We make autopilots for light aircraft and sell them to airframe factories and to repair stations. We need an electric roll servo that moves the ailerons by pulling on their control cable through a bridle cable clamped to it. One unit must suit every aircraft type we serve, so a repair station has to be able to set its pull on the bench and check it in the aircraft with ordinary tools.

Safety comes first. The pilot must always be able to overpower the servo by hand, even if it jams inside. When current is cut, the controls must come free, and they must stay free in rough air. A slack bridle must not leave its place. The unit sits for years in a dusty, vibrating, unheated bay that can get hot. It is a middle-priced product: reliability outranks the last saving, but we compete on price.

| Need | Target or limit |
|---|---|
| Volume | 1,500 a year |
| Cable pull at which the pilot overpowers it | settable from 169 to 222 N |
| Highest cable pull to drive and withstand | 245 N |
| Cable speed at 14 V | at least 10 mm/s |
| Cable travel | at least 180 mm |
| Supply | 14 V bus, 2 A steady at most; stays engaged at 12 V when hot |
| Release after current is cut | within 0.5 s, at any pull up to 245 N, both directions |
| Stays released | up to 3.8 g, any mounting |
| Footprint | within 105 × 105 mm |
| Depth from the mounting plate's front face | 140 mm behind, 50 mm in front, lead excluded |
| Mass | 1.2 kg at most |
| Pull on the electric lead | 50 N |
| Plastic housings | UL 94 V-0 |
| Mounting | four 10-32 bolts on a 79 mm square |
| Bridle | 1/16 inch (1.6 mm) 7 × 7 aircraft cable, pin swaged at its middle |

**Design reasoning**

**What the cable asks**

The worst load is 245 N on the cable, in either direction, with release demanded at that moment. A swinging lever would be the simplest output. For 180 mm of travel at ±60° it needs 90 / sin 60° = 104 mm of arm, which doesn't fit the footprint, and about 25 N m. A grooved capstan does it with the cable on a radius of 16.5 mm: 245 × 0.0165 = 4.04 N m, and two turns give 207 mm. The swaged pin sits mid-groove, with 2.7 and 2.9 turns of groove on its two sides. The capstan is 6061-T6, Ø35 × 19, turned.

**How the controls come free**

A motor geared down this far can't be turned back by the pilot, so something must part. An electromagnetic friction clutch on the output would need 4.04 N m / (0.25 × 25 mm) = 650 N of magnetic force, held all flight on what the motor leaves of 2 A. Swinging an idler gear out of mesh needs far less, and leaves an air gap between the teeth.

The idler rides on an arm that pivots on the motor shaft, so it never leaves the motor's pinion. The driving forces must neither lock it in nor throw it out in one direction only. Its two meshes lie 59.6° apart, whose cosine is 0.51, and its pitch radii stand as 26/50 = 0.52. The driving forces then nearly cancel about the pivot. What remains is the flanks' thrust: 199 N × tan 25° × sin 59.6° × 25.55 mm = 2.0 N m, always outward. Tooth friction reduces it; by estimate some is left at a coefficient of 0.4.

**Motor and gears**

A bought 32 mm planetary gearmotor gives 1 N m at 34.9 rpm. Teeth of 23:50 and 26:58 make 4.85:1, so the capstan turns at 7.2 rpm and the cable runs at 12.4 mm/s. At 87 % efficiency 4.2 N m arrive, or 254 N of pull.

The gears are module 0.7 in hardened 42CrMo4, hobbed. The output mesh carries 4.04 N m / 20.3 mm = 199 N over 4.7 mm of shared face, about 150 MPa at the tooth root.

**Holding the idler in**

A rotary solenoid turns an 8.5 mm crank, and a link draws the arm in. Seated, the link passes 2.05 mm beside the solenoid's axis. Thrust, the small rest of the driving forces and the return spring put up to 58 N in it, which asks 58 × 2.05 = 119 N mm of the solenoid's 300. Going over dead centre would hold without current, and so would never release; we stop 21° short.

At 12 V with the coil 80 K hotter, current falls to 12/14/1.31 = 0.65 and torque with its square, to 128 N mm. That is above 119, but too narrowly to count as shown before a test.

The return spring pulls 1.5 + 1.24 × 5.1 = 7.8 N engaged and 1.5 + 1.24 × 3.3 = 5.6 N released. It swings the arm 6.4° and opens the teeth by about 1 mm.

**Depth of mesh**

The teeth have 0.12 mm of backlash, which is gone once the centres close by 0.12 / (2 tan 25°) = 0.13 mm. A degree of arm moves them 0.385 mm. If link, crank and solenoid position set the depth, ordinary tolerances would jam the teeth.

A hard stop sets it instead. The idler axle's ground Ø8 head meets the wall of a Ø13 blind bore in the base plate, on the line to the output shaft. That bore and the bearing seat are milled in one set-up. The solenoid stands in slots along the link, ±0.8 mm, and is clamped where it seats with the arm on the stop.

**Letting the pilot win**

A slip clutch at the motor would leave the pilot fighting a jammed gear. Ours sits between output shaft and capstan, after every tooth. Two dry linings, at mean radii of 9 and 12 mm and a friction of 0.3, give 0.3 × 21 / 16.5 = 0.38 N of pull per newton of spring force. Eight disc springs at 450 N make 172 N; 640 N make 244 N. A castle nut at the front sets them, with up to three thin shims under it, and a split pin locks it. The stack presses on a shaft shoulder, so the bearings carry none of it.

Two guards stand beside the capstan, each a nylon sleeve on an eccentric post. Their gap is set between 0.2 and 0.8 mm, so a 1.6 mm cable can't climb out past them. Whether a slack loop stays in its groove in the half turn between them is to be tested.

**Frame, shaft and bearings**

Two aluminium plates stand 29 mm apart on four turned spacers, whose spigots dowel them to each other. Motor and solenoid stand behind the inner plate.

With the cable at the groove's front end, 29.2 mm ahead of the front bearing and 31.9 mm between bearings, that bearing takes 245 × 61.1 / 31.9 = 469 N. The gear adds up to 159 N. The F6800's static rating is about 0.8 kN. The shaft, hardened 420 stainless, is weakest at the clutch hub's Ø2.5 pin hole: 245 N × 23.2 mm / 23.2 mm³ = 245 MPa in the worst position. The hole's notch about doubles that; fatigue, with the torque added, has yet to be worked out.

**Making 1,500 a year**

Plates, arm, crank, link and bracket are milled or laser cut, which needs no dedicated dies; bores that must line up within a piece are finished in one holding. Pins, posts and shaft are turned from bar. The cover follows motor, solenoid and gears in steps and would take many folded pieces, so it earns a mould: PC-ABS V0, 1.8 mm wall, 1° draft, one straight pull. Its gasket is cut from rubber sheet by knife, without a die.

**Wiring**

Four wires enter through a grommet. A P-clip on a steel bracket is there to take a tug before the solder joints do. All wires stay behind the inner plate, away from the gears. A suppressor across the solenoid protects the switching contact without holding the idler in.

**Assembly and service**

The gasket's two strips are stuck to the base plate, and the output shaft goes in. Solenoid, crank, gearmotor and arm go on the inner plate, and the two halves close along the shaft. The solenoid is switched on, pushed along its slots with 20 N and clamped. Clutch, capstan, cover and guards follow. The slip nut and guards stay reachable from the front. Changing the solenoid, link or arm means setting the solenoid again.

**Check against the brief**

- Volume: met by the chosen processes, at about 30 a week; cost must be worked out before release.
- Slip setting, 169 to 222 N: the range is covered on paper, friction to be tested. One slot of the nut is 32 N, so the nut alone could miss a wanted value by 16 N. Up to three shims of 0.05 mm under it split that step: a slot is 0.176 mm of thread, so each shim adds 9 N and the miss falls to 5 N. A 1/2 inch spanner and pliers set it; a spring balance on the cable, with the servo engaged, checks it in the aircraft.
- 245 N: 254 N is available, only 4 % more, and rests on the assumed efficiency; to be tested. The front bearing leaves room for under 100 N of bridle pretension in all. The buyer has still to tell us what the aircraft use; more needs a larger bearing.
- Speed: met, 12.4 mm/s. Travel: met, 207 mm.
- Current: 1.2 + 0.7 = 1.9 A with the coil at room temperature. A cold coil draws more until it has warmed; to be tested.
- Engaged at 12 V, hot: 128 N mm against 119, or against 122 with the solenoid's side play in its slots; to be tested.
- Release in 0.5 s at full pull: to be tested, with dry and worn teeth too.
- Released at 3.8 g: met on paper. The spring holds 5.6 N × 16 mm = 90 N mm against an estimated 19 N mm per g, link and crank included, which makes 72 N mm. That leaves a quarter in hand for the estimate, where a spring of 3.6 N would hold only 58 N mm; to be tested. The stronger spring has its price at the solenoid. From rest and hot, its 40 N mm fall to 40 / 1.31² = 23 at 14 V, and 23 × 5.7 = 131 N mm at the arm beat the spring's 90 and 19 of weight, but at 12 V only 97 are left: hot, it pulls in only from about 13 V; to be tested.
- Footprint: met, 95 × 95 mm. Depth: met, 126.7 mm behind and 42.5 mm in front, split pin included.
- Mass: met, 1.04 kg.
- Lead pull: to be tested, since the clip's grip decides.
- V-0 housings: met by the cover's grade; the bought plug's nylon hood is still to be confirmed.
- Mounting and bridle: met, Ø5 holes on 79 mm and a groove of 0.9 mm radius.
- Dust: a bare rim would keep off falling dust, not fine dust or spray, so the cover presses a gasket of closed-cell rubber from 3 to 2 mm. Two gaps in it, 8 mm wide, are the drains. Behind each stands a lip of the same rubber, 3 mm high and free at one end, so that dust can't blow straight in and water still runs out; to be tested with fine dust.
- Vibration, heat and cold: screws have nylon locking patches and the slip nut its split pin; a shaking test and a cold start are open. The coil's 80 K is assumed and must be worked out for the hottest bay.

design.py (build123d, millimetres) builds the pieces and their assembly, and ends with product, the parts list, where each made piece names the folder of its shop programs. Its other words: bodies: what moves as one, the first standing still; joins: how the copies of a body hold; joints: a tree, each at 0 in the pose drawn; stops: copies that meet at the end of a range; loops: pins that close a linkage; couples: gears, screws, belts and cables; springs: their two ends; cables: drawn only; order: each copy with the way it comes from, and how far; show: about six seconds of the product at work; stands: false if it is held, hung or bolted down; mounted: what a wall, door or bench holds; part_of: the larger machine; in_place: wound, tied or threaded where it sits; yearly: how many are made in a year; spec: the ratings, loads, sizes and flows of such a product; drives: what moves each axis; tools: tool points with their payload; tolerances: datums, sizes and fits that matter, by piece. Part 1 of 2:

FILE: design.py
"""Autopilot roll servo, 14 V: gearmotor, solenoid-engaged idler, slip clutch and cable capstan.

Places on the plates are (u, v) from the base plate's centre, u along y and v up.
Levels (..._AT) are measured along the shaft from the plate's capstan face toward the tower.
"""
import math

from build123d import *


def polar(radius, angle, centre=(0, 0)):
    return centre[0] + radius * math.cos(math.radians(angle)), centre[1] + radius * math.sin(math.radians(angle))


def heading(start, end):
    return math.degrees(math.atan2(end[1] - start[1], end[0] - start[0]))


def corner_angle(a, b, opposite):
    """The angle between the sides a and b of a triangle."""
    return math.degrees(math.acos((a * a + b * b - opposite * opposite) / (2 * a * b)))


def involute(angle):
    return math.tan(math.radians(angle)) - math.radians(angle)


def offset_from(origin, angle, along, across):
    return polar(across, angle + 90, polar(along, angle, origin))


# Fits and small parts
RUN = 0.03  # running clearance, off the shaft
PRESS = 0.03  # interference of pressed pins
END_PLAY, SHEET_PLAY = 0.1, 0.4  # beside machined faces, and beside bent or laser-cut ones
LEAD_IN = 0.3
ROOT_R = 0.6  # at the hubs of hardened pieces
SCREW, SCREW_HOLE, CLOSE_HOLE, SCREW_CORE = 3, 3.4, 3.2, 2.5  # M3
SUNK_HEAD = 6.72  # ISO 10642 M3
WASHER_T, LOCK_WASHER_T = 0.8, 0.8  # ISO 7093 M3 and ISO 7089 M4, DIN 127 B
CLINCH_HOLE, CLINCH_SHANK = {3: 4.2, 4: 5.4}, 0.9  # self-clinching nuts
TAP_DEPTH, CORE_DEPTH = 10, 12
SMALL_PIN, SMALL_PIN_L, LARGE_PIN, LARGE_PIN_L = 2, 10, 2.5, 16  # ISO 8752 spring pins
CLIPS, CLIP_PLAY, CLIP_LAND = {3.2: (7, 0.6), 5: (11, 0.7)}, 0.05, 1.2  # DIN 6799 by groove: outside and thickness
FLATS_BORE, FLATS_WIDTH, FLATS_PLAY = 8, 6.5, 0.04  # the broached bore of pinion and pressure plate, 1 deg free on its shaft

# Frame
PLATE, PLATE_T, PLATE_R = 95, 3.2, 4
BOLT_PITCH, BOLT_HOLE = 79, 5  # four 10-32 UNF airframe bolts
OUTPUT = (13.5, -12.5)
MOTOR = (2, 12.5)
SOLENOID = (-23, -17)  # under the cover's dome
SPACERS = [(-15, 36), (36, 15), (0, -37.5), (-37, 18)]
SPACER_D, FRAME_GAP = 10, 29
# The spacers dowel the plates to each other: their spigots stand in H7 seats that are cut in one set-up with the bearing seats
FOOT_SEAT, FOOT_SEAT_DEPTH, FOOT_L, HEAD_SEAT, HEAD_L, SPIGOT_FIT = 8, 1.3, 1.2, 6, 2.2, 0.02
SPACER_L = FOOT_L + FRAME_GAP + HEAD_L
INNER_HALF, INNER_FLAT, INNER_T, INNER_R = 43, 20.5, 2.5, 4
INNER_AT = PLATE_T + FRAME_GAP
DECK_AT = INNER_AT + INNER_T
POSTS, POST_D = [(-3, -12), (-17.5, 26)], 6

# Cover; heights from the plate's rear face
WALL, DRAFT = 1.8, 1
COVER_HALF, COVER_FLAT, COVER_R, COVER_EDGE, COVER_ROOT = 46, 22, 5, 2.5, 0.8
STEP_1, STEP_2, TOWER_TOP = 37.5, 67, 123.5
HIP, RIDGE, KEEL = (-COVER_HALF, -3), (-22, 33), (-21, -47)  # corners of the second step
BOSS_R = 22.5  # the second step's far side, round the gearhead
TOWER_R, TOWER_END_R, TOWER_EDGE = 19.2, 17.3, 3.5
DOME_R, DOME_H = 6.5, 4.5
WELL_D, WELL_DEPTH, WELL_R = 6.8, 1.7, 0.5  # sunk seats of the cover screws
DRAINS, DRAIN_W = [((-32, -36), 45), ((COVER_HALF, -12), 180)], 8  # place and inward heading of the gaps in the gasket
# The rim presses the gasket to GASKET_T; the lips behind the drains keep the sheet's full height
GASKET_T, GASKET_SHEET, GASKET_W, LIP_GAP, LIP_W = 2, 3, 3, 2, 3
LEAD, LEAD_D = (-30, 3.5), 5.2
GROMMET_HOLE, GROMMET_D, GROMMET_LIP = 8, 12, 1.8
ROOF_AT = PLATE_T + STEP_2
POST_L = ROOF_AT - WELL_DEPTH - WALL - DECK_AT

# Gearmotor
GEARHEAD_D, GEARHEAD_L, CAN_D, CAN_L = 32, 30, 28, 54
MOTOR_PILOT, MOTOR_PCD, UNIT_TAPS, UNIT_PILOT_H = 16, 26, 7, 2.5
MOTOR_SHAFT, MOTOR_TIP = FLATS_BORE, 6
MOTOR_SHAFT_AT, MOTOR_FLATS_AT, MOTOR_SHOULDER_AT = 0.7, 9, 17.2
MOTOR_TAGS, MOTOR_TAG_R, TAG_L = (130, 160), 9, 4

# The idler is stepped. Its radii stand as the cosine of the angle between its two meshes, so the driving forces have no moment on the arm
# and only the flanks' thrust is left: that throws it out whichever way the load acts, up to a tooth friction of 0.4. Gears, greased
MODULE, PRESSURE_ANGLE, BACKLASH = 0.7, 25, 0.06
PINION_Z, IDLER_Z, IDLER_PINION_Z, GEAR_Z = 23, 50, 26, 58
PINION_AT, PINION_FACE, PINION_HUB, PINION_L = 7.8, 6, 11.5, 11.8
IDLER_PINION_AT, IDLER_PINION_FACE, IDLER_FACE = 8.1, 5.6, 4.5
IDLER_AT = IDLER_PINION_AT + IDLER_PINION_FACE
IDLER_BORE, IDLER_BUSH_L, IDLER_PIN_R = 8, 12, 6.1
GEAR_AT, GEAR_FACE, GEAR_HUB, GEAR_L, GEAR_PIN = 7.8, 5, 18, 13.6, 10
ARM_L = MODULE * (PINION_Z + IDLER_Z) / 2
IDLER_TO_GEAR = MODULE * (IDLER_PINION_Z + GEAR_Z) / 2
ARM_ANGLE = heading(MOTOR, OUTPUT) - corner_angle(ARM_L, math.dist(MOTOR, OUTPUT), IDLER_TO_GEAR)
IDLER = polar(ARM_L, ARM_ANGLE, MOTOR)
IDLER_TURN = ARM_ANGLE + 180 + 180 / IDLER_Z
MESH_PHASE = (heading(IDLER, OUTPUT) - IDLER_TURN) * IDLER_PINION_Z / 360 % 1
SHAFT_TURN = heading(OUTPUT, IDLER) + (MESH_PHASE - 1.5) * 360 / GEAR_Z + 180

# Engage arm; its own places are (x, y) from the pivot with the idler on +x
SHEET_T, BEND_R = 2, 2
ARM_AT, ARM_W = 5.5, 16.4
REAR_CHEEK_AT = ARM_AT + ARM_W - SHEET_T
ARM_BACK, ARM_TAIL, ARM_WEB_END, ARM_NECK = 13, 26, 9, 7
ARM_HEEL = BEND_R + SHEET_T - ARM_BACK
FRONT_PIVOT_R, REAR_PIVOT_R, ARM_EYE_R, GEAR_PASS = 6.2, 8, 6.5, 0.3
EAR, EAR_R, EAR_HOLE, ARM_PIN_HEAD, ARM_PIN_HEAD_T, ARM_PIN_L = (36, -15), 5.5, 6, 8, 1, 7.7
ARM_PIN = offset_from(MOTOR, ARM_ANGLE, *EAR)
BUSH_D, BUSH_L, BUSH_FLANGE, BUSH_FLANGE_T = 8, 4, 12, 1  # flanged bush 6 x 8 x 4
PIVOT_BUSH_D, PIVOT_BUSH_L, PIVOT_BUSH_FLANGE = 10, 5.5, 15  # flanged bush 8 x 10 x 5.5
# The two bushes reach into the pinion's ends and keep it in the arm, in line for the shaft
FRONT_POCKET, FRONT_POCKET_DEPTH, REAR_POCKET, REAR_POCKET_DEPTH = BUSH_D + 0.2, 0.8, PIVOT_BUSH_D + 0.2, 2.5
AXLE_D, AXLE_HEAD, AXLE_HEAD_T, AXLE_GROOVE = 6, 8, 4, 5

# Mesh stop. The axle's ground head swings in a blind bore of the base plate, cut in one set-up with the bearing seat,
# and meets its wall on the line to the output shaft: that sets the idler's depth of mesh
STOP_D, STOP_DEPTH = 13, 2.2
STOP = polar((STOP_D - AXLE_HEAD) / 2, heading(OUTPUT, IDLER), IDLER)

# Solenoid and toggle. Its pilot and screws stand in slots along the link, and it is clamped where it seats with the arm on the mesh stop
SOLENOID_D, SOLENOID_L, SOLENOID_SHAFT, SOLENOID_PILOT, SOLENOID_PCD, SOLENOID_STROKE = 32, 26, 6, 10, 26, 55
SLOT_TRAVEL, PILOT_SLOT = 1.6, SOLENOID_PILOT + 0.1
SOLENOID_CAP_D, SOLENOID_CAP_H, SOLENOID_TAIL, SOLENOID_TURN = 22, 4, 6, -10
SOLENOID_TAGS, SOLENOID_TAG_Z, SOLENOID_TAG = (122, 148), 6, (7, 2.8, 0.5)
DIODE_D, DIODE_L, DIODE_LEAD, DIODE_SPAN, DIODE_R = 2.5, 4.6, 0.8, 10.5, 18  # DO-41
CRANK_L, CRANK_T, CRANK_HUB_R, CRANK_EYE_R, CRANK_AT = 8.5, 4, 6, 5, 27.7
TOGGLE_REST = 21  # seated, the link pulls 2 mm beside the solenoid's axis, against 0.4 mm of friction in its bushes at a coefficient of 0.2
CRANK_ANGLE = heading(ARM_PIN, SOLENOID) - TOGGLE_REST
CRANK_PIN = polar(CRANK_L, CRANK_ANGLE, SOLENOID)
LINK_L, LINK_T, LINK_R, LINK_BORE, LINK_AT = math.dist(ARM_PIN, CRANK_PIN), 4, 5, 5.5, 22.7
LINK_ANGLE = heading(ARM_PIN, CRANK_PIN)
RELEASED_PIN = polar(CRANK_L, CRANK_ANGLE - SOLENOID_STROKE, SOLENOID)
RELEASED_EAR = heading(MOTOR, RELEASED_PIN) - corner_angle(math.hypot(*EAR), math.dist(MOTOR, RELEASED_PIN), LINK_L)
ARM_RELEASE = math.ceil(10 * (RELEASED_EAR - heading(MOTOR, ARM_PIN))) / 10
JOURNAL_D, JOURNAL_GROOVE, STUD_D = 4, 3.2, 4
PIN_COLLAR_D, PIN_COLLAR_L = 6, CRANK_AT - LINK_AT - LINK_T - SHEET_PLAY / 2
LINK_CLIP_AT = LINK_AT - SHEET_PLAY / 2 - CLIPS[JOURNAL_GROOVE][1]

# Return spring, which pulls on the arm's tail and holds the idler out under the aircraft's limit load. It is short and stiff,
# so that it pulls hardest on the seated toggle and least where the solenoid starts
SPRING_HOLE, SPRING_ARM, SPRING_SPAN = 2, 16, 17
SPRING_POST = offset_from(MOTOR, ARM_ANGLE, -SPRING_ARM, SPRING_SPAN)
SPRING_AT = REAR_CHEEK_AT + SHEET_T / 2
NOSE_D, NOSE_L, NECK_D, NECK_W, NECK_FROM_END, NOSE_TAP, NOSE_CORE = 4, 5, 2, 1.5, 2, 5, 6.5
SPRING_POST_L = INNER_AT - SPRING_AT + NECK_FROM_END
SPRING_D, SPRING_WIRE, SPRING_COILS, SPRING_FREE = 4, 0.5, 12, 12.4
SPRING_TENSION = 1.5  # N, wound in
SPRING_ENDS = [offset_from(MOTOR, ARM_ANGLE, -SPRING_ARM, y) for y in ((SPRING_HOLE - SPRING_WIRE) / 2, SPRING_SPAN + (NECK_D + SPRING_WIRE) / 2)]
SPRING_L = math.dist(*SPRING_ENDS)

# Output shaft and bearings
BEARING_BORE, BEARING_D, BEARING_W, BEARING_FLANGE, BEARING_FLANGE_T = 10, 19, 5, 21, 1  # F6800
BEARING_FIT = 0.01
BEARING_SEAT, BEARING_JOURNAL = BEARING_D + BEARING_FIT, BEARING_BORE + BEARING_FIT  # H7 and m5: the plates lift off the bearings
SHAFT_D, SHAFT_BODY, SHAFT_FLATS = FLATS_BORE, 12, FLATS_WIDTH - FLATS_PLAY
SHAFT_TIP_AT, SHOULDER_AT = -41, -1.5
THREAD_D, THREAD_PITCH, THREAD_L, FLATS_L = 7.94, 25.4 / 24, 12, 24  # 5/16-24 UNF
SHIM_T, SHIM_D = 0.5, 16  # chosen at assembly for the end play
BODY_AT = PLATE_T + BEARING_FLANGE_T
BODY_END_AT = INNER_AT - BEARING_FLANGE_T - SHIM_T - END_PLAY
SHAFT_END_AT = INNER_AT + BEARING_W

# Capstan and slip clutch
CAPSTAN_D, CAPSTAN_L, CAPSTAN_AT, CAPSTAN_TURN = 35, 19, -29.6, -20
GROOVE_PITCH, GROOVE_R, GROOVE_DEPTH, GROOVE_FLANK, GROOVE_START = 3, 0.9, 1.8, 10, 2.1  # left-hand helix
RUN_OUT = 1.4  # chamfer that takes the feather edge off the helix's end
BRIDLE_D, BRIDLE_PIN_D, BRIDLE_PIN_Z, BRIDLE_PIN_DEPTH = 1.6, 2.5, 10.3, 5.3
BRIDLE_R = CAPSTAN_D / 2 - GROOVE_DEPTH + BRIDLE_D / 2
SET_SCREW, SET_SCREW_CORE, SET_SCREW_L, SET_SCREW_TAP, SET_SCREW_DRILL, SET_SCREW_R = 2.5, 2.05, 8, 12, 13, 13.2
RECESS_D, FRONT_RECESS, REAR_RECESS_D, REAR_RECESS, CAPSTAN_BORE = 21.4, 12.7, 27.4, 0.3, 10
CAPSTAN_BUSH_L = CAPSTAN_L - FRONT_RECESS - REAR_RECESS
# Two dry faces at a friction of 0.3 give 0.38 of the springs' force in cable pull: 245 N at 640 N, 32 N a slot of the nut and 9 N a shim under it
LINING_D, LINING_BORE, HUB_LINING_D, HUB_LINING_BORE, LINING_T = 21, 15, 27, 21, 1
HUB_D, HUB_FLANGE, HUB_FLANGE_T = 16, 28, 3
HUB_AT = CAPSTAN_AT + CAPSTAN_L - REAR_RECESS + LINING_T
HUB_L, HUB_PIN = SHOULDER_AT - HUB_AT, 5.6
PRESSURE_D, PRESSURE_T = 20.7, 2.7
# DIN 2093 A16 in series, guided by the shaft itself and pressed from 1.25 to 450 N; the stack has 1.9 mm left before it is flat
DISC_D, DISC_BORE, DISC_T, DISC_H, DISCS = 16, 8.2, 0.9, 1.14, 8
COLLAR_D, COLLAR_T = 20.7, 2
NUT_FLATS, NUT_H, NUT_SLOT, NUT_SLOT_DEPTH, SPLIT_PIN_D = 12.7, 4.8, 2, 2.4, 1.6  # AN320-5
NUT_SHIM_D, NUT_SHIM_T, NUT_SHIMS = 14, 0.05, 3  # none to three are fitted, as the setting asks; drawn with all
LINING_AT = CAPSTAN_AT + FRONT_RECESS - LINING_T
PRESSURE_AT = LINING_AT - PRESSURE_T
COLLAR_AT = PRESSURE_AT - DISCS * DISC_H - COLLAR_T
SPLIT_PIN_AT = COLLAR_AT - NUT_H + NUT_SLOT_DEPTH / 2

# Cable guards: a sleeve rolls on an eccentric steel post, and turning the post sets its gap to the capstan
GUARD_D, GUARD_L, GUARD_BORE, GUARD_THROW, GUARD_GAP, GUARD_SCREW_L = 6.5, 31.2, 3.1, 0.3, 0.5, 35
GUARD_STEM, GUARD_FOOT, GUARD_FOOT_T, SLEEVE_WALL, SLEEVE_L = 5.3, 10, 2, 0.5, 28
GUARD_ANGLES = (187, 7)
GUARDS = [polar(CAPSTAN_D / 2 + GUARD_GAP + GUARD_D / 2, a, OUTPUT) for a in GUARD_ANGLES]

# Lead bracket and clamp, measured from the lead along and across the cover's slanted wall
BRACKET_ANGLE = heading(HIP, RIDGE)
CLAMP_W, CLAMP_T, CLAMP_SCREW, CLAMP_REACH, CLAMP_END, CLAMP_Z = 10, 1.2, 4, 10.5, 15.5, 23
CLAMP_FACE = -LEAD_D / 2 - CLAMP_T
BRACKET_FROM, BRACKET_TO, BRACKET_FOOT, BRACKET_H, BRACKET_R = 1, 18, 9, 29, 2
BRACKET_HOLES = [(5.5, 4), (13.5, 4)]
BRACKET_SCREWS = [offset_from(LEAD, BRACKET_ANGLE, *hole) for hole in BRACKET_HOLES]
LUG_T, LUG_BEND, LUG_EYE = 0.3, 4.5, 6
WIRE_D = 1.2
TIE_W, TIE_T, TIE_HEAD, TIE_Z = 2.5, 1, (5, 3.6, 4.7), 18
TIE_ANGLE, TIE_REACH = heading(POSTS[1], MOTOR), POST_D / 2 + WIRE_D / 2

PLUG_PLACE, PLUG_HEADING, PLUG_FLATS = (178, 92), 103, 15
HOOD_NECK, HOOD_NECK_L, HOOD_D, HOOD_L, BAND_D, BAND_L = 10, 13, 12.4, 36, 13.2, 20
PLUG_D, PLUG_L, PLUG_RING_L = 14, 22, 5

BASE = (Align.CENTER, Align.CENTER, Align.MIN)
HANG = (Align.CENTER, Align.CENTER, Align.MAX)


# ---------------------------------------------------------------- sketches and shared features
def octagon(half, flat):
    return [(-half, flat), (-half, -flat), (-flat, -half), (flat, -half), (half, -flat), (half, flat), (flat, half), (-flat, half)]


def lever_outline(length, hub_r, eye_r):
    lean = math.degrees(math.acos((hub_r - eye_r) / length))
    with BuildSketch() as outline:
        with BuildLine():
            hub = ThreePointArc(polar(hub_r, lean), (-hub_r, 0), polar(hub_r, -lean))
            eye = ThreePointArc(polar(eye_r, -lean, (length, 0)), (length + eye_r, 0), polar(eye_r, lean, (length, 0)))
            Line(hub @ 1, eye @ 0)
            Line(eye @ 1, hub @ 0)
        make_face()
    return outline.sketch


def two_flats(diameter, width):
    with BuildSketch() as section:
        Circle(diameter / 2)
        Rectangle(width, diameter + 1, mode=Mode.INTERSECT)
    return section.sketch


def solenoid_slot(width):
    with BuildSketch() as slot:
        SlotCenterToCenter(SLOT_TRAVEL, width, rotation=LINK_ANGLE)
    return slot.sketch


def tip_diameter(teeth):
    return round(MODULE * (teeth + 2), 1)


def gear_outline(teeth):
    """Involute spur teeth, the first on +x."""
    pitch_r = MODULE * teeth / 2
    base_r, tip_r, root_r = pitch_r * math.cos(math.radians(PRESSURE_ANGLE)), tip_diameter(teeth) / 2, pitch_r - 1.25 * MODULE

    def half_tooth(r):
        flank = math.degrees(math.acos(min(base_r / r, 1)))
        return math.degrees((math.pi * MODULE / 2 - BACKLASH) / (2 * pitch_r) + involute(PRESSURE_ANGLE) - involute(flank))

    radii = [root_r + (tip_r - root_r) * k / 4 for k in range(5)]
    with BuildSketch() as outline:
        with BuildLine():
            for k in range(teeth):
                middle, step = k * 360 / teeth, 360 / teeth
                rising = Spline([polar(r, middle - half_tooth(r)) for r in radii])
                falling = Spline([polar(r, middle + half_tooth(r)) for r in reversed(radii)])
                ThreePointArc(rising @ 1, polar(tip_r, middle), falling @ 0)
                ThreePointArc(falling @ 1, polar(root_r, middle + step / 2), polar(root_r, middle + step - half_tooth(root_r)))
        make_face()
    return outline.sketch


def cross_hole(diameter, level, length=40):
    """A pin hole along x."""
    return Pos(0, 0, level) * Solid.make_cylinder(diameter / 2, length, Plane.YZ.offset(-length / 2))


def drill_tip(diameter):
    return diameter / 2 / math.tan(math.radians(59))


def tapped_hole(depth=TAP_DEPTH, core_depth=CORE_DEPTH, d=SCREW, core=SCREW_CORE):
    """A blind thread from z = 0 upward, with the drill's point."""
    with BuildPart() as hole:
        with BuildSketch(Plane.XZ):
            Polygon((0, 0), (d / 2, 0), (d / 2, depth), (core / 2, depth), (core / 2, core_depth), (0, core_depth + drill_tip(core)), align=None)
        revolve(axis=Axis.Z)
    return hole.part


def rims(part, *diameters):
    """The full circles of these diameters."""
    return part.edges().filter_by(GeomType.CIRCLE).filter_by(lambda e: e.is_closed and any(abs(2 * e.radius - d) < 1e-3 for d in diameters))


def ring(outside, bore, length, edge=0):
    with BuildPart() as part:
        Cylinder(outside / 2, length, align=BASE)
        Hole(bore / 2)
        if edge:
            chamfer(rims(part, outside, bore), edge)
    return part.part


def clip_groove(diameter):
    """From z = 0 upward."""
    outside, thickness = CLIPS[diameter]
    return ring(outside, diameter, thickness + CLIP_PLAY)


def pillar(diameter, length, spigots=()):
    """Tapped at both ends; spigots are (diameter, length), the lower first."""
    ends = [Location(), Location((0, 0, length), (180, 0, 0))]
    with BuildPart() as part:
        Cylinder(diameter / 2, length, align=BASE)
        for end, (d, spigot_l) in zip(ends, spigots):
            with Locations(end):
                add(ring(diameter + 1, d, spigot_l), mode=Mode.SUBTRACT)
        faces = part.faces().sort_by(Axis.Z)
        chamfer(faces[0].edges() + faces[-1].edges(), LEAD_IN)
        with Locations(*ends):
            add(tapped_hole(), mode=Mode.SUBTRACT)
    return part.part


# ---------------------------------------------------------------- frame and cover
BOLTS = [(u * BOLT_PITCH / 2, v * BOLT_PITCH / 2) for u, v in ((-1, -1), (1, -1), (1, 1), (-1, 1))]
MOTOR_SCREWS = [polar(MOTOR_PCD / 2, a, MOTOR) for a in (0, 90, 180, 270)]
SOLENOID_SCREWS = [polar(SOLENOID_PCD / 2, a, SOLENOID) for a in (SOLENOID_TURN, SOLENOID_TURN + 180)]
CLEAR_HOLES = POSTS + MOTOR_SCREWS + [SPRING_POST]
SPIGOTS = [(FOOT_SEAT - SPIGOT_FIT, FOOT_L), (HEAD_SEAT - SPIGOT_FIT, HEAD_L)]


def make_base_plate():
    with BuildPart() as plate:
        with BuildSketch():
            RectangleRounded(PLATE, PLATE, PLATE_R)
        extrude(amount=PLATE_T)
        for places, diameter in ((BOLTS, BOLT_HOLE), ([OUTPUT], BEARING_SEAT), ([MOTOR], BUSH_D), (GUARDS, SCREW)):
            with Locations(*places):
                Hole(diameter / 2)
        with Locations(*[(*p, PLATE_T) for p in SPACERS]):
            Cylinder(FOOT_SEAT / 2, FOOT_SEAT_DEPTH, align=HANG, mode=Mode.SUBTRACT)
        with Locations((*STOP, PLATE_T)):
            Cylinder(STOP_D / 2, STOP_DEPTH, align=HANG, mode=Mode.SUBTRACT)
        chamfer(rims(plate, BEARING_SEAT, BUSH_D, FOOT_SEAT).group_by(Axis.Z)[-1], LEAD_IN)
        with Locations(*[Location((*p, 0), (180, 0, 0)) for p in SPACERS]):
            CounterSinkHole(SCREW_HOLE / 2, SUNK_HEAD / 2, counter_sink_angle=90)
    return plate.part


def make_inner_plate():
    with BuildPart() as plate:
        with BuildSketch() as outline:
            Polygon(*octagon(INNER_HALF, INNER_FLAT), align=None)
            fillet(outline.vertices(), INNER_R)
            for places, width in (([SOLENOID], PILOT_SLOT), (SOLENOID_SCREWS, CLOSE_HOLE)):
                with Locations(*places):
                    add(solenoid_slot(width), mode=Mode.SUBTRACT)
        extrude(amount=INNER_T)
        for places, diameter in (([OUTPUT], BEARING_SEAT), ([MOTOR], MOTOR_PILOT), (SPACERS, HEAD_SEAT),
                                 (CLEAR_HOLES, SCREW_HOLE), (BRACKET_SCREWS, CLINCH_HOLE[SCREW])):
            with Locations(*places):
                Hole(diameter / 2)
        pilot_slot = plate.faces().sort_by(Axis.Z)[-1].inner_wires().sort_by_distance((*SOLENOID, INNER_T))[0]
        chamfer(rims(plate, BEARING_SEAT, HEAD_SEAT).group_by(Axis.Z)[0] + rims(plate, MOTOR_PILOT).group_by(Axis.Z)[-1] + pilot_slot.edges(), LEAD_IN)
    return plate.part


def make_frame_spacer():
    return pillar(SPACER_D, SPACER_L, SPIGOTS)


def make_cover_post():
    return pillar(POST_D, POST_L)


def cover_step(outline, height, inset):
    with BuildPart() as step:
        with BuildSketch():
            add(outline)
            if inset:
                offset(amount=-inset)
        extrude(amount=height - inset, taper=DRAFT)
        fillet(step.faces().sort_by(Axis.Z)[-1].edges(), COVER_EDGE - inset)
    return step.part


def roots(part, level):
    """The sharp edges in which a wall rises from the step at that level."""
    def sharp(edge):
        normals = [face.normal_at(edge @ 0.5) for face in part.faces() if edge in face.edges()]
        return len(normals) == 2 and normals[0].get_angle(normals[1]) > 30

    return part.edges().filter_by(lambda e: abs((e @ 0.5).Z - level) < 0.01).filter_by(sharp)


def cover_skin(inset=0):
    """The cover's outer form; with an inset of one wall, the room inside it."""
    with BuildSketch() as gear_case:
        Polygon(*octagon(COVER_HALF, COVER_FLAT), align=None)
        fillet(gear_case.vertices(), COVER_R)
    corners = [RIDGE, HIP, (-COVER_HALF, -COVER_FLAT), KEEL]
    top, side = (polar(BOSS_R, heading(MOTOR, p) + way * math.degrees(math.acos(BOSS_R / math.dist(MOTOR, p))), MOTOR) for p, way in ((RIDGE, -1), (KEEL, 1)))
    with BuildSketch() as motor_case:
        with BuildLine():
            Polyline(top, *corners, side)
            ThreePointArc(side, polar(BOSS_R, 30, MOTOR), top)
        make_face()
        fillet([motor_case.vertices().sort_by_distance((*p, 0))[0] for p in corners], COVER_R)
    foot = STEP_2 - 2 * COVER_EDGE
    with BuildPart() as tower:
        with Locations((*MOTOR, foot)):
            Cone(TOWER_R - inset, TOWER_END_R - inset, TOWER_TOP - inset - foot, align=BASE)
        fillet(tower.faces().sort_by(Axis.Z)[-1].edges(), TOWER_EDGE - inset)
    with BuildPart() as well:
        Cylinder(WELL_D / 2 + inset, WELL_DEPTH + inset, align=HANG)
        fillet(well.faces().sort_by(Axis.Z)[0].edges(), WELL_R + inset / 2)
    ball = (DOME_R**2 + DOME_H**2) / (2 * DOME_H)
    with BuildPart() as skin:
        add(cover_step(gear_case.sketch, STEP_1, inset))
        add(cover_step(motor_case.sketch, STEP_2, inset))
        fillet(roots(skin.part, STEP_1 - inset), COVER_ROOT + inset)
        add(tower.part)
        with Locations((*SOLENOID, STEP_2 + DOME_H - ball)):
            Sphere(ball - inset)
        fillet(roots(skin.part, STEP_2 - inset), COVER_ROOT + inset)
        with Locations(*[(*p, STEP_2) for p in POSTS]):
            add(well.part, mode=Mode.SUBTRACT)
    return skin.part


def cover_openings():
    """Lead hole, screw holes and the gasket's room under the rim."""
    with BuildPart() as openings:
        for places, diameter in (([LEAD], GROMMET_HOLE), (POSTS, SCREW_HOLE)):
            with Locations(*[(*p, STEP_2) for p in places]):
                Cylinder(diameter / 2, WELL_DEPTH + WALL, align=HANG)
        Box(PLATE, PLATE, GASKET_T, align=BASE)
    return openings.part


def make_cover():
    with BuildPart() as cover:
        add(cover_skin())
        add(cover_skin(WALL), mode=Mode.SUBTRACT)
        add(cover_openings(), mode=Mode.SUBTRACT)
    return cover.part


def make_lead_bracket():
    with BuildPart() as bracket:
        back = CLAMP_FACE - SHEET_T
        with BuildSketch(Plane.YZ.offset(BRACKET_FROM)) as section:
            Polygon((back, 0), (BRACKET_FOOT, 0), (BRACKET_FOOT, SHEET_T), (CLAMP_FACE, SHEET_T), (CLAMP_FACE, BRACKET_H), (back, BRACKET_H), align=None)
            fillet(section.vertices().sort_by_distance((CLAMP_FACE, SHEET_T, 0))[0], BEND_R)
            fillet(section.vertices().sort_by_distance((back, 0, 0))[0], BEND_R + SHEET_T)
        extrude(amount=BRACKET_TO - BRACKET_FROM)
        fillet(bracket.edges().filter_by(Axis.Z).group_by(Axis.Y)[-1] + bracket.edges().filter_by(Axis.Y).group_by(Axis.Z)[-1], BRACKET_R)
        with Locations(*BRACKET_HOLES):
            Hole(SCREW_HOLE / 2)
        with Locations(Location((CLAMP_REACH, CLAMP_FACE, CLAMP_Z), (90, 0, 0))):
            Hole(CLINCH_HOLE[CLAMP_SCREW] / 2)
    return bracket.part


# ---------------------------------------------------------------- gear train
def make_pinion():
    with BuildPart() as pinion:
        extrude(gear_outline(PINION_Z), amount=PINION_FACE)
        Cylinder(PINION_HUB / 2, PINION_L, align=BASE)
        Cylinder(REAR_POCKET / 2, REAR_POCKET_DEPTH, align=BASE, mode=Mode.SUBTRACT)
        with Locations((0, 0, PINION_L)):
            Cylinder(FRONT_POCKET / 2, FRONT_POCKET_DEPTH, align=HANG, mode=Mode.SUBTRACT)
        fillet(rims(pinion, PINION_HUB).group_by(Axis.Z)[0], ROOT_R)
        ends = rims(pinion, REAR_POCKET, FRONT_POCKET, PINION_HUB).group_by(Axis.Z)
        chamfer(ends[0] + ends[-1], LEAD_IN)
        extrude(two_flats(FLATS_BORE, FLATS_WIDTH), amount=PINION_L, mode=Mode.SUBTRACT)
    return pinion.part


IDLER_PINS = [(IDLER_PIN_R, 0), (-IDLER_PIN_R, 0)]


def idler_disc(teeth, face):
    """One step of the idler: pressed on the bush, and joined to the other by two spring pins."""
    with BuildPart() as disc:
        extrude(gear_outline(teeth), amount=face)
        Hole(IDLER_BORE / 2)
        chamfer(rims(disc, IDLER_BORE), LEAD_IN)
        with Locations(*IDLER_PINS):
            Hole(SMALL_PIN / 2)
    return disc.part


def make_idler():
    return idler_disc(IDLER_Z, IDLER_FACE)


def make_idler_pinion():
    return idler_disc(IDLER_PINION_Z, IDLER_PINION_FACE)


def make_output_gear():
    with BuildPart() as gear:
        extrude(gear_outline(GEAR_Z), amount=GEAR_FACE)
        Cylinder(GEAR_HUB / 2, GEAR_L, align=BASE)
        Hole(SHAFT_BODY / 2)
        fillet(rims(gear, GEAR_HUB).group_by(Axis.Z)[0], ROOT_R)
        chamfer(rims(gear, SHAFT_BODY) + rims(gear, GEAR_HUB).group_by(Axis.Z)[-1], LEAD_IN)
        add(cross_hole(LARGE_PIN, GEAR_PIN), mode=Mode.SUBTRACT)
    return gear.part


SHAFT_STEPS = [(SHAFT_D - RUN, SHAFT_TIP_AT, SHOULDER_AT), (BEARING_JOURNAL, SHOULDER_AT, BODY_AT),
               (SHAFT_BODY - RUN, BODY_AT, BODY_END_AT), (BEARING_JOURNAL, BODY_END_AT, SHAFT_END_AT)]
SHAFT_HOLES = [(SPLIT_PIN_D, SPLIT_PIN_AT), (LARGE_PIN, HUB_AT + HUB_PIN), (LARGE_PIN, GEAR_AT + GEAR_PIN)]
SHAFT_TIP_CHAMFER = 0.7


def make_output_shaft():
    with BuildPart() as shaft:
        for diameter, start, end in SHAFT_STEPS:
            with Locations((0, 0, start)):
                Cylinder(diameter / 2, end - start, align=BASE)
        journals = rims(shaft, BEARING_JOURNAL).sort_by(Axis.Z)
        chamfer([journals[0], journals[-1], *rims(shaft, SHAFT_BODY - RUN)], LEAD_IN)
        chamfer(shaft.faces().sort_by(Axis.Z)[0].edges(), SHAFT_TIP_CHAMFER)
        with Locations(*[(side * (SHAFT_FLATS + SHAFT_D) / 2, 0, SHAFT_TIP_AT) for side in (1, -1)]):
            Box(SHAFT_D, SHAFT_D, FLATS_L, align=BASE, mode=Mode.SUBTRACT)
        for diameter, level in SHAFT_HOLES:
            add(cross_hole(diameter, level), mode=Mode.SUBTRACT)
    return shaft.part


# ---------------------------------------------------------------- engagement
def cheek_outline(pivot_r):
    """A cheek of the arm as far as the heel of its bend: pivot at the origin, idler on +x, the web along -y."""
    with BuildSketch() as cheek:
        with BuildLine():
            Polyline((ARM_L, ARM_EYE_R), (0, pivot_r), (-pivot_r, pivot_r), (-ARM_TAIL, -ARM_NECK / 2), (-ARM_TAIL, ARM_HEEL),
                     (ARM_WEB_END, ARM_HEEL), (ARM_WEB_END, -ARM_EYE_R), (ARM_L, -ARM_EYE_R))
            ThreePointArc((ARM_L, -ARM_EYE_R), (ARM_L + ARM_EYE_R, 0), (ARM_L, ARM_EYE_R))
        make_face()
        for corner, radius in (((-pivot_r, pivot_r), pivot_r), ((-ARM_TAIL, -ARM_NECK / 2), 2 * SHEET_T), ((ARM_WEB_END, -ARM_EYE_R), SHEET_T / 2)):
            fillet(cheek.vertices().sort_by_distance((*corner, 0))[0], radius)
    return cheek.sketch


def front_cheek():
    """Hollowed, so that it passes the output gear as the frame is closed."""
    with BuildSketch() as cheek:
        add(cheek_outline(FRONT_PIVOT_R))
        with Locations(polar(math.dist(MOTOR, OUTPUT), heading(MOTOR, OUTPUT) - ARM_ANGLE)):
            Circle(tip_diameter(GEAR_Z) / 2 + GEAR_PASS, mode=Mode.SUBTRACT)
    return cheek.sketch


def rear_cheek():
    """With the ear for the link's pin, and the hole for the spring's hook."""
    eye = (ARM_L, 0)
    with BuildSketch() as cheek:
        add(cheek_outline(REAR_PIVOT_R))
        with Locations(Location(eye, heading(eye, EAR))):
            add(lever_outline(math.dist(eye, EAR), ARM_EYE_R, EAR_R))
        fillet(cheek.vertices().sort_by_distance((ARM_L, -ARM_EYE_R, 0))[0], 2 * SHEET_T)
        with Locations((-SPRING_ARM, 0)):
            Circle(SPRING_HOLE / 2, mode=Mode.SUBTRACT)
    return cheek.sketch


def make_engage_arm():
    with BuildPart() as arm:
        with BuildSketch(Plane.YZ.offset(-ARM_TAIL)):
            with Locations((0, ARM_W / 2)):
                RectangleRounded(2 * ARM_BACK, ARM_W, BEND_R + SHEET_T)
                RectangleRounded(2 * (ARM_BACK - SHEET_T), ARM_W - 2 * SHEET_T, BEND_R, mode=Mode.SUBTRACT)
            split(bisect_by=Plane.YZ.offset(ARM_HEEL), keep=Keep.BOTTOM)
        extrude(amount=ARM_TAIL + ARM_WEB_END)
        for cheek, level, bore in ((front_cheek(), 0, BUSH_D), (rear_cheek(), ARM_W - SHEET_T, PIVOT_BUSH_D)):
            with BuildSketch(Plane.XY.offset(level)):
                add(cheek)
                Circle(bore / 2, mode=Mode.SUBTRACT)
            extrude(amount=SHEET_T, dir=(0, 0, 1))
        for place, diameter in (((ARM_L, 0), AXLE_D), (EAR, EAR_HOLE)):
            with Locations(place):
                Hole(diameter / 2)
        chamfer(rims(arm, BUSH_D, AXLE_D).group_by(Axis.Z)[0] + rims(arm, PIVOT_BUSH_D).group_by(Axis.Z)[-1], LEAD_IN)
    return arm.part


AXLE_GRIP = ARM_W + SHEET_PLAY
AXLE_L = AXLE_GRIP + CLIPS[AXLE_GROOVE][1] + CLIP_PLAY + CLIP_LAND


def make_idler_axle():
    with BuildPart() as axle:
        Cylinder(AXLE_HEAD / 2, AXLE_HEAD_T, align=HANG)
        Cylinder((AXLE_D - RUN) / 2, AXLE_L, align=BASE)
        ends = axle.faces().sort_by(Axis.Z)
        chamfer(ends[0].edges() + ends[-1].edges(), LEAD_IN)
        with Locations((0, 0, AXLE_GRIP)):
            add(clip_groove(AXLE_GROOVE), mode=Mode.SUBTRACT)
    return axle.part


def make_arm_pin():
    with BuildPart() as pin:
        Cylinder(ARM_PIN_HEAD / 2, ARM_PIN_HEAD_T, align=HANG)
        Cylinder((EAR_HOLE + PRESS) / 2, SHEET_T + LEAD_IN, align=BASE)
        Cylinder((JOURNAL_D - RUN) / 2, ARM_PIN_L, align=BASE)
        chamfer([rims(pin, d).sort_by(Axis.Z)[-1] for d in (EAR_HOLE + PRESS, JOURNAL_D - RUN)], LEAD_IN)
    return pin.part


def make_link():
    with BuildPart() as link:
        with BuildSketch():
            with Locations((LINK_L / 2, 0)):
                SlotCenterToCenter(LINK_L, 2 * LINK_R)
        extrude(amount=LINK_T)
        with Locations((0, 0), (LINK_L, 0)):
            Hole(LINK_BORE / 2)
        chamfer(rims(link, LINK_BORE).group_by(Axis.Z)[-1], LEAD_IN)
    return link.part


def make_crank():
    with BuildPart() as crank:
        extrude(lever_outline(CRANK_L, CRANK_HUB_R, CRANK_EYE_R), amount=CRANK_T, dir=(0, 0, 1))
        Hole(SOLENOID_SHAFT / 2)
        with Locations((CRANK_L, 0)):
            Hole(STUD_D / 2)
        chamfer(rims(crank, SOLENOID_SHAFT).group_by(Axis.Z)[-1] + rims(crank, STUD_D).group_by(Axis.Z)[0], LEAD_IN)
        add(cross_hole(SMALL_PIN, CRANK_T / 2).rotate(Axis.Z, 90), mode=Mode.SUBTRACT)
    return crank.part


CRANK_STUD_L = CRANK_T - END_PLAY
CRANK_PIN_L = CRANK_AT - LINK_CLIP_AT + CLIP_PLAY + CLIP_LAND


def make_crank_pin():
    with BuildPart() as pin:
        Cylinder((STUD_D + PRESS) / 2, CRANK_STUD_L, align=BASE)
        Cylinder(PIN_COLLAR_D / 2, PIN_COLLAR_L, align=HANG)
        Cylinder((JOURNAL_D - RUN) / 2, CRANK_PIN_L, align=HANG)
        ends = pin.faces().sort_by(Axis.Z)
        chamfer(ends[0].edges() + ends[-1].edges(), LEAD_IN)
        with Locations((0, 0, CLIP_LAND - CRANK_PIN_L)):
            add(clip_groove(JOURNAL_GROOVE), mode=Mode.SUBTRACT)
    return pin.part


def make_return_spring():
    return ring(SPRING_D, SPRING_D - 2 * SPRING_WIRE, SPRING_L)


def make_spring_post():
    """Screwed down on its foot, with a neck for the spring's hook."""
    with BuildPart() as post:
        Cylinder(POST_D / 2, SPRING_POST_L - NOSE_L, align=BASE)
        Cylinder(NOSE_D / 2, SPRING_POST_L, align=BASE)
        ends = post.faces().sort_by(Axis.Z)
        chamfer(ends[0].edges() + ends[-1].edges(), LEAD_IN)
        with Locations((0, 0, SPRING_POST_L - NECK_FROM_END - NECK_W / 2)):
            add(ring(POST_D, NECK_D, NECK_W), mode=Mode.SUBTRACT)
        add(tapped_hole(NOSE_TAP, NOSE_CORE), mode=Mode.SUBTRACT)
    return post.part


# ---------------------------------------------------------------- capstan and slip clutch
def groove_section(level):
    """The cable groove's section at that level, as (radius, z)."""
    centre = (CAPSTAN_D / 2 - GROOVE_DEPTH + GROOVE_R, level)
    with BuildSketch(Plane.XZ) as section:
        with BuildLine():
            root = CenterArc(centre, GROOVE_R, 90 + GROOVE_FLANK, 180 - 2 * GROOVE_FLANK)
            Polyline(root @ 1, polar(GROOVE_DEPTH, -GROOVE_FLANK, tuple(root @ 1)), polar(GROOVE_DEPTH, GROOVE_FLANK, tuple(root @ 0)), root @ 0)
        make_face()
    return section.sketch


def make_capstan():
    first_turn = BRIDLE_PIN_Z - 3 * GROOVE_PITCH
    with BuildPart() as turn:
        with BuildLine() as path:
            Helix(GROOVE_PITCH, GROOVE_PITCH, BRIDLE_R, center=(0, 0, first_turn), lefthand=True)
        sweep(groove_section(first_turn), path=path.line, is_frenet=True)
    with BuildPart() as drum:
        with Locations((0, 0, GROOVE_START)):
            Cylinder(CAPSTAN_D / 2, CAPSTAN_L - GROOVE_START, rotation=(0, 0, 90), align=BASE)
        chamfer(drum.faces().sort_by(Axis.Z)[-1].edges(), RUN_OUT)
        for k in range(-1, 7):
            with Locations((0, 0, k * GROOVE_PITCH)):
                add(turn.part, mode=Mode.SUBTRACT)
    with BuildPart() as capstan:
        Cylinder(CAPSTAN_D / 2, GROOVE_START, align=BASE)
        chamfer(capstan.faces().sort_by(Axis.Z)[0].edges(), LEAD_IN)
        add(drum.part)
        revolve(groove_section(GROOVE_START), axis=Axis.Z, mode=Mode.SUBTRACT)  # ring groove in which the helix ends
        Hole(CAPSTAN_BORE / 2)
        Cylinder(RECESS_D / 2, FRONT_RECESS, align=BASE, mode=Mode.SUBTRACT)
        with Locations((0, 0, CAPSTAN_L)):
            Cylinder(REAR_RECESS_D / 2, REAR_RECESS, align=HANG, mode=Mode.SUBTRACT)
        chamfer(rims(capstan, CAPSTAN_BORE) + rims(capstan, RECESS_D).group_by(Axis.Z)[0], LEAD_IN)
        floor = CAPSTAN_D / 2 - BRIDLE_PIN_DEPTH
        with BuildSketch(Plane.XY.offset(BRIDLE_PIN_Z)):
            Polygon((floor - drill_tip(BRIDLE_PIN_D), 0), (CAPSTAN_D, 0), (CAPSTAN_D, BRIDLE_PIN_D / 2), (floor, BRIDLE_PIN_D / 2), align=None)
        revolve(axis=Axis((0, 0, BRIDLE_PIN_Z), (1, 0, 0)), mode=Mode.SUBTRACT)
        with Locations((SET_SCREW_R, 0, 0)):
            add(tapped_hole(SET_SCREW_TAP, SET_SCREW_DRILL, SET_SCREW, SET_SCREW_CORE), mode=Mode.SUBTRACT)
    return capstan.part


def make_clutch_hub():
    with BuildPart() as hub:
        Cylinder(HUB_FLANGE / 2, HUB_FLANGE_T, align=BASE)
        Cylinder(HUB_D / 2, HUB_L, align=BASE)
        Hole(SHAFT_D / 2)
        fillet(rims(hub, HUB_D).group_by(Axis.Z)[0], ROOT_R)
        chamfer(rims(hub, HUB_FLANGE, SHAFT_D) + rims(hub, HUB_D).group_by(Axis.Z)[-1], LEAD_IN)
        add(cross_hole(LARGE_PIN, HUB_PIN), mode=Mode.SUBTRACT)
    return hub.part


def make_friction_washer():
    return ring(LINING_D, LINING_BORE, LINING_T)


def make_hub_lining():
    return ring(HUB_LINING_D, HUB_LINING_BORE, LINING_T)


def make_pressure_plate():
    with BuildPart() as plate:
        Cylinder(PRESSURE_D / 2, PRESSURE_T, align=BASE)
        extrude(two_flats(FLATS_BORE, FLATS_WIDTH), amount=PRESSURE_T, mode=Mode.SUBTRACT)
    return plate.part


def make_spring_collar():
    return ring(COLLAR_D, DISC_BORE, COLLAR_T)


def make_guard_post():
    with BuildPart() as post:
        Cylinder(GUARD_FOOT / 2, GUARD_FOOT_T, align=BASE)
        Cylinder(GUARD_STEM / 2, GUARD_L, align=BASE)
        fillet(rims(post, GUARD_STEM).group_by(Axis.Z)[0], ROOT_R)
        chamfer(rims(post, GUARD_FOOT).group_by(Axis.Z)[-1], LEAD_IN)
        with Locations((0, GUARD_THROW)):
            Hole(GUARD_BORE / 2)
    return post.part


def make_guard_sleeve():
    return ring(GUARD_D, GUARD_D - 2 * SLEEVE_WALL, SLEEVE_L)

# ---------------------------------------------------------------- bought units
def make_gearhead():
    with BuildPart() as head:
        Cylinder(GEARHEAD_D / 2, GEARHEAD_L, align=BASE)
        Cylinder(MOTOR_PILOT / 2 - RUN / 2, UNIT_PILOT_H, align=HANG)
        chamfer(rims(head, GEARHEAD_D) + head.faces().sort_by(Axis.Z)[0].edges(), LEAD_IN)
        with Locations(*[(0, 0, z) for z in (UNIT_TAPS + 1, GEARHEAD_L - 3)]):  # joints of the end plates and the ring gear
            add(ring(GEARHEAD_D + 1, GEARHEAD_D - 0.8, 0.5), mode=Mode.SUBTRACT)
        with PolarLocations(MOTOR_PCD / 2, len(MOTOR_SCREWS)):
            Cylinder(SCREW / 2, UNIT_TAPS, align=BASE, mode=Mode.SUBTRACT)
        Cylinder(MOTOR_SHAFT / 2, 2 * UNIT_TAPS, mode=Mode.SUBTRACT)
    return head.part


def make_motor():
    with BuildPart() as motor:
        Cylinder(CAN_D / 2, CAN_L, align=BASE)
        fillet(motor.faces().sort_by(Axis.Z)[-1].edges(), 1)
        Cylinder(CAN_D / 6, CAN_L + 2, align=BASE)  # rear bearing
        with Locations(*[Location((*polar(MOTOR_TAG_R, a), CAN_L), a) for a in MOTOR_TAGS]):
            Box(0.5, 2.8, TAG_L, align=BASE)  # terminals
    return motor.part


def make_gearmotor_shaft():
    """Its z is the level."""
    with BuildPart() as shaft:
        for diameter, start in ((MOTOR_TIP, MOTOR_SHAFT_AT), (MOTOR_SHAFT, MOTOR_FLATS_AT)):
            with Locations((0, 0, start)):
                Cylinder((diameter - RUN) / 2, DECK_AT + UNIT_TAPS - END_PLAY - start, align=BASE)
        chamfer([rims(shaft, d - RUN).sort_by(Axis.Z)[0] for d in (MOTOR_TIP, MOTOR_SHAFT)], 2 * LEAD_IN)
        with Locations(*[(side * (SHAFT_FLATS + MOTOR_SHAFT) / 2, 0, 0) for side in (1, -1)]):
            Box(MOTOR_SHAFT, MOTOR_SHAFT, MOTOR_SHOULDER_AT, align=BASE, mode=Mode.SUBTRACT)
    return shaft.part


def make_solenoid():
    with BuildPart() as case:
        Cylinder(SOLENOID_D / 2, SOLENOID_L, align=BASE)
        Cylinder(SOLENOID_PILOT / 2 - RUN / 2, UNIT_PILOT_H, align=HANG)
        chamfer(rims(case, SOLENOID_D) + case.faces().sort_by(Axis.Z)[0].edges(), LEAD_IN)
        with PolarLocations(SOLENOID_PCD / 2, len(SOLENOID_SCREWS), SOLENOID_TURN):
            Cylinder(SCREW / 2, UNIT_TAPS, align=BASE, mode=Mode.SUBTRACT)
        Hole(SOLENOID_SHAFT / 2)
        with Locations(*[Location((*polar(SOLENOID_D / 2, a), SOLENOID_TAG_Z), a) for a in SOLENOID_TAGS]):
            Box(*SOLENOID_TAG)  # terminals
    return case.part


def make_solenoid_armature():
    plate_level = DECK_AT + SOLENOID_L + END_PLAY - CRANK_AT
    with BuildPart() as armature:
        Cylinder((SOLENOID_SHAFT - RUN) / 2, plate_level + SOLENOID_CAP_H + SOLENOID_TAIL, align=BASE)
        chamfer(armature.edges().filter_by(GeomType.CIRCLE), LEAD_IN)
        add(cross_hole(SMALL_PIN, CRANK_T / 2), mode=Mode.SUBTRACT)
        with Locations((0, 0, plate_level)):
            Cylinder(SOLENOID_CAP_D / 2, SOLENOID_CAP_H, align=BASE)
    return armature.part


def make_suppressor():
    """Along y, its leads cut to lie on the solenoid's terminals."""
    with BuildPart() as diode:
        for diameter, length in ((DIODE_D, DIODE_L), (DIODE_LEAD, DIODE_SPAN)):
            Cylinder(diameter / 2, length, rotation=(90, 0, 0))
    return diode.part


def make_bearing_outer_ring():
    with BuildPart() as outer:
        add(ring(BEARING_D, BEARING_D - 2.6, BEARING_W, 0.2))
        with Locations((0, 0, BEARING_W - BEARING_FLANGE_T)):
            add(ring(BEARING_FLANGE, BEARING_D - 1, BEARING_FLANGE_T))
        with Locations((0, 0, 0.3)):
            add(ring(BEARING_D - 1, BEARING_BORE + 3, BEARING_W - 0.6))  # balls and shields
    return outer.part


def make_bearing_inner_ring():
    return ring(BEARING_BORE + 2.9, BEARING_BORE, BEARING_W, 0.2)


def make_shim():
    return ring(SHIM_D, BEARING_BORE + 0.1, SHIM_T)


def flanged_bush(bore, outside, length, flange):
    with BuildPart() as bush:
        Cylinder(outside / 2, length - BUSH_FLANGE_T, align=HANG)
        chamfer(bush.faces().sort_by(Axis.Z)[0].edges(), LEAD_IN)
        Cylinder(flange / 2, BUSH_FLANGE_T, align=BASE)
        Hole(bore / 2)
        chamfer(rims(bush, bore).group_by(Axis.Z)[-1], LEAD_IN)
    return bush.part


def make_nut_shim():
    return ring(NUT_SHIM_D, SHAFT_D + 0.1, NUT_SHIM_T)


def make_flanged_bush():
    return flanged_bush(MOTOR_TIP, BUSH_D, BUSH_L, BUSH_FLANGE)


def make_pivot_bush():
    return flanged_bush(MOTOR_SHAFT, PIVOT_BUSH_D, PIVOT_BUSH_L, PIVOT_BUSH_FLANGE)


def make_idler_bush():
    return ring(IDLER_BORE, AXLE_D, IDLER_BUSH_L, LEAD_IN)


def make_link_bush():
    return ring(LINK_BORE, JOURNAL_D, LINK_T, 0.2)


def make_capstan_bush():
    return ring(CAPSTAN_BORE, SHAFT_D, CAPSTAN_BUSH_L, LEAD_IN)


def make_disc_spring():
    with BuildPart() as disc:
        with BuildSketch(Plane.XZ):
            Polygon((DISC_D / 2, 0), (DISC_D / 2, DISC_T), (DISC_BORE / 2, DISC_H), (DISC_BORE / 2, DISC_H - DISC_T), align=None)
        revolve(axis=Axis.Z)
    return disc.part


def make_castle_nut():
    with BuildPart() as nut:
        with BuildSketch():
            RegularPolygon(NUT_FLATS / 2, 6, major_radius=False, rotation=30)
        extrude(amount=NUT_H)
        with BuildSketch(Plane.XZ):
            Polygon((0, 0), (NUT_FLATS / 2, 0), (NUT_FLATS / 2 + 1.2, 0.7), (NUT_FLATS / 2 + 1.2, NUT_H - 1.2), (NUT_FLATS / 2 - 0.3, NUT_H), (0, NUT_H), align=None)
        revolve(axis=Axis.Z, mode=Mode.INTERSECT)
        Hole(THREAD_D / 2)
        with Locations(*[Location((0, 0, NUT_H), a) for a in (0, 60, 120)]):
            Box(2 * NUT_FLATS, NUT_SLOT, NUT_SLOT_DEPTH, align=HANG, mode=Mode.SUBTRACT)
    return nut.part


def make_split_pin():
    """As fitted, along x: one leg is bent back over the shaft's end, the other is cut short."""
    wire, out, over = SPLIT_PIN_D - 0.2, NUT_FLATS / 2, SHAFT_TIP_AT - SPLIT_PIN_AT - SPLIT_PIN_D / 2
    with BuildPart() as pin:
        with BuildLine(Plane.XZ) as path:
            FilletPolyline((out + 0.4, 0), (-out - 0.6, 0), (-SHAFT_D / 2 + 0.4, over), (0, over), radius=1.1)
        with BuildSketch(Plane.YZ.offset(out + 0.4)):
            Circle(wire / 2)
        sweep(path=path.line)
        with Locations((out + 1.6, 0, 0)):
            Torus(1.2, wire / 2 - 0.1)  # eye
    return pin.part


def spring_pin(diameter, length):
    """Along x, about its middle."""
    with BuildPart() as pin:
        with BuildSketch(Plane.YZ):
            Circle(diameter / 2)
            Circle(0.3 * diameter, mode=Mode.SUBTRACT)
            Rectangle(diameter, 0.12 * diameter, align=(Align.MIN, Align.CENTER), mode=Mode.SUBTRACT)
        extrude(amount=length / 2, both=True)
    return pin.part


def e_clip(groove):
    outside, thickness = CLIPS[groove]
    with BuildPart() as clip:
        with BuildSketch():
            Circle(outside / 2)
            Circle(groove / 2, mode=Mode.SUBTRACT)
            Rectangle(outside, 0.84 * groove, align=(Align.MIN, Align.CENTER), mode=Mode.SUBTRACT)
        extrude(amount=thickness)
    return clip.part


def pan_screw(d, length):
    """ISO 7045."""
    head, high = {3: (5.6, 2.4), 4: (8, 3.1)}[d]
    with BuildPart() as screw:
        Cylinder(head / 2, high, align=BASE)
        fillet(screw.faces().sort_by(Axis.Z)[-1].edges(), 0.6 * high)
        Cylinder(d / 2, length, align=HANG)
        chamfer(screw.faces().sort_by(Axis.Z)[0].edges(), 0.12 * d)
        with Locations(*[Location((0, 0, high), a) for a in (0, 90)]):
            Box(d, d / 4, high / 2, align=HANG, mode=Mode.SUBTRACT)
    return screw.part


def make_solenoid_screw():
    """ISO 4017 M3 x 8."""
    flats, high, length = 5.5, 2, 8
    with BuildPart() as screw:
        with BuildSketch():
            RegularPolygon(flats / 2, 6, major_radius=False)
        extrude(amount=high)
        with BuildSketch(Plane.XZ):
            Polygon((0, 0), (flats / 2, 0), (flats / 2 + 0.5, 0.4), (flats / 2 + 0.5, high - 0.4), (flats / 2, high), (0, high), align=None)
        revolve(axis=Axis.Z, mode=Mode.INTERSECT)
        Cylinder(SCREW / 2, length, align=HANG)
        chamfer(screw.faces().sort_by(Axis.Z)[0].edges(), 0.12 * SCREW)
    return screw.part


def clinch_nut(d):
    body, high = {3: (6.3, 1.5), 4: (7.9, 2)}[d]
    with BuildPart() as nut:
        Cylinder(body / 2, high, align=BASE)
        Cylinder(CLINCH_HOLE[d] / 2, CLINCH_SHANK, align=HANG)
        Hole(d / 2)
    return nut.part


def make_lock_washer():
    with BuildPart() as washer:
        add(ring(6.2, 3.1, LOCK_WASHER_T))
        Box(SCREW + 1, 0.3, LOCK_WASHER_T, align=(Align.MIN, Align.CENTER, Align.MIN), mode=Mode.SUBTRACT)
    return washer.part


def socket_screw(profile, key, depth):
    """A screw turned from its half section, with a hexagon socket in the top."""
    with BuildPart() as screw:
        with BuildSketch(Plane.XZ):
            Polygon(*profile, align=None)
        revolve(axis=Axis.Z)
        with BuildSketch(Plane.XY.offset(max(z for _, z in profile))):
            RegularPolygon(key / 2, 6, major_radius=False)
        extrude(amount=-depth, mode=Mode.SUBTRACT)
    return screw.part


def make_spacer_screw():
    return socket_screw([(0, -10), (1.2, -10), (1.5, -9.7), (1.5, -1.86), (SUNK_HEAD / 2, 0), (0, 0)], 2, 1.3)


def make_cover_screw():
    return socket_screw([(0, -8), (1.15, -8), (1.5, -7.64), (1.5, 0), (2.85, 0), (2.85, 0.25), (2.3, 1), (1.3, 1.65), (0, 1.65)], 2, 1)


def make_set_screw():
    return socket_screw([(0, -SET_SCREW_L), (0.95, -SET_SCREW_L), (SET_SCREW / 2, 0.3 - SET_SCREW_L), (SET_SCREW / 2, 0), (0, 0)], 1.3, 3)


BRIDLE_PIN_L = BRIDLE_PIN_DEPTH - GROOVE_DEPTH + BRIDLE_D


def make_bridle_pin():
    """The pin that is swaged on the middle of the bridle."""
    with BuildPart() as pin:
        Cylinder(BRIDLE_PIN_D / 2 - 0.05, BRIDLE_PIN_L, align=BASE)
        chamfer(pin.edges().filter_by(GeomType.CIRCLE), LEAD_IN)
    return pin.part


def make_grommet():
    """As fitted, stretched over the 1.8 wall and the lead."""
    with BuildPart() as grommet:
        with Locations((0, 0, GROMMET_LIP / 2), (0, 0, -WALL - GROMMET_LIP / 2)):
            Cylinder(GROMMET_D / 2, GROMMET_LIP)
        fillet(grommet.edges().filter_by(GeomType.CIRCLE), 0.4 * GROMMET_LIP)
        Cylinder(GROMMET_HOLE / 2, WALL, align=HANG)
        Hole(LEAD_D / 2)
    return grommet.part


def rim_gasket(end):
    """One of the two strips between the drains, as pressed, with the lip that it holds behind one of them."""
    with BuildPart() as gasket:
        with BuildSketch() as outline:
            Polygon(*octagon(COVER_HALF, COVER_FLAT), align=None)
            fillet(outline.vertices(), COVER_R)
            offset(amount=-GASKET_W, mode=Mode.SUBTRACT)
        extrude(amount=GASKET_T, dir=(0, 0, 1))
        for place, angle in DRAINS:
            with Locations(Location((*place, 0), angle)):
                Box(3 * GASKET_W, DRAIN_W, GASKET_T, align=BASE, mode=Mode.SUBTRACT)
                with Locations((GASKET_W - 1, DRAIN_W / 2)):
                    Box(1 + LIP_GAP + LIP_W, LIP_W, GASKET_SHEET, align=(Align.MIN, Align.MIN, Align.MIN))
                with Locations((GASKET_W + LIP_GAP, 0)):
                    Box(LIP_W, DRAIN_W + 2 * LIP_W, GASKET_SHEET, align=(Align.MIN, Align.CENTER, Align.MIN))
    with BuildPart() as strip:
        add(gasket.solids().sort_by(Axis.Y)[end])
    return strip.part


def make_short_gasket():
    return rim_gasket(0)


def make_long_gasket():
    return rim_gasket(-1)


def make_lead_clamp():
    """A nylon P-clip: the lead runs along z, the legs lie along +x."""
    with BuildPart() as clamp:
        with BuildSketch():
            Circle(LEAD_D / 2 + CLAMP_T)
            with Locations((0, CLAMP_FACE)):
                Rectangle(CLAMP_END, 2 * CLAMP_T, align=(Align.MIN, Align.MIN))
            Circle(LEAD_D / 2, mode=Mode.SUBTRACT)
        extrude(amount=CLAMP_W / 2, both=True)
        fillet(clamp.edges().filter_by(Axis.Y).group_by(Axis.X)[-1], 0.4 * CLAMP_W)
        with Locations(Location((CLAMP_REACH, 0, 0), (90, 0, 0))):
            Hole(CLAMP_SCREW / 2 + 0.2)
    return clamp.part


def make_wire_tie():
    """As drawn up round a cover post at the origin and the motor's two wires on +x."""
    with BuildPart() as tie:
        with BuildSketch():
            add(lever_outline(TIE_REACH, POST_D / 2 + TIE_T, WIRE_D + TIE_T))
            add(lever_outline(TIE_REACH, POST_D / 2, WIRE_D), mode=Mode.SUBTRACT)
        extrude(amount=TIE_W / 2, both=True)
        with Locations((0, -POST_D / 2)):
            Box(*TIE_HEAD, align=(Align.CENTER, Align.MAX, Align.CENTER))
    return tie.part
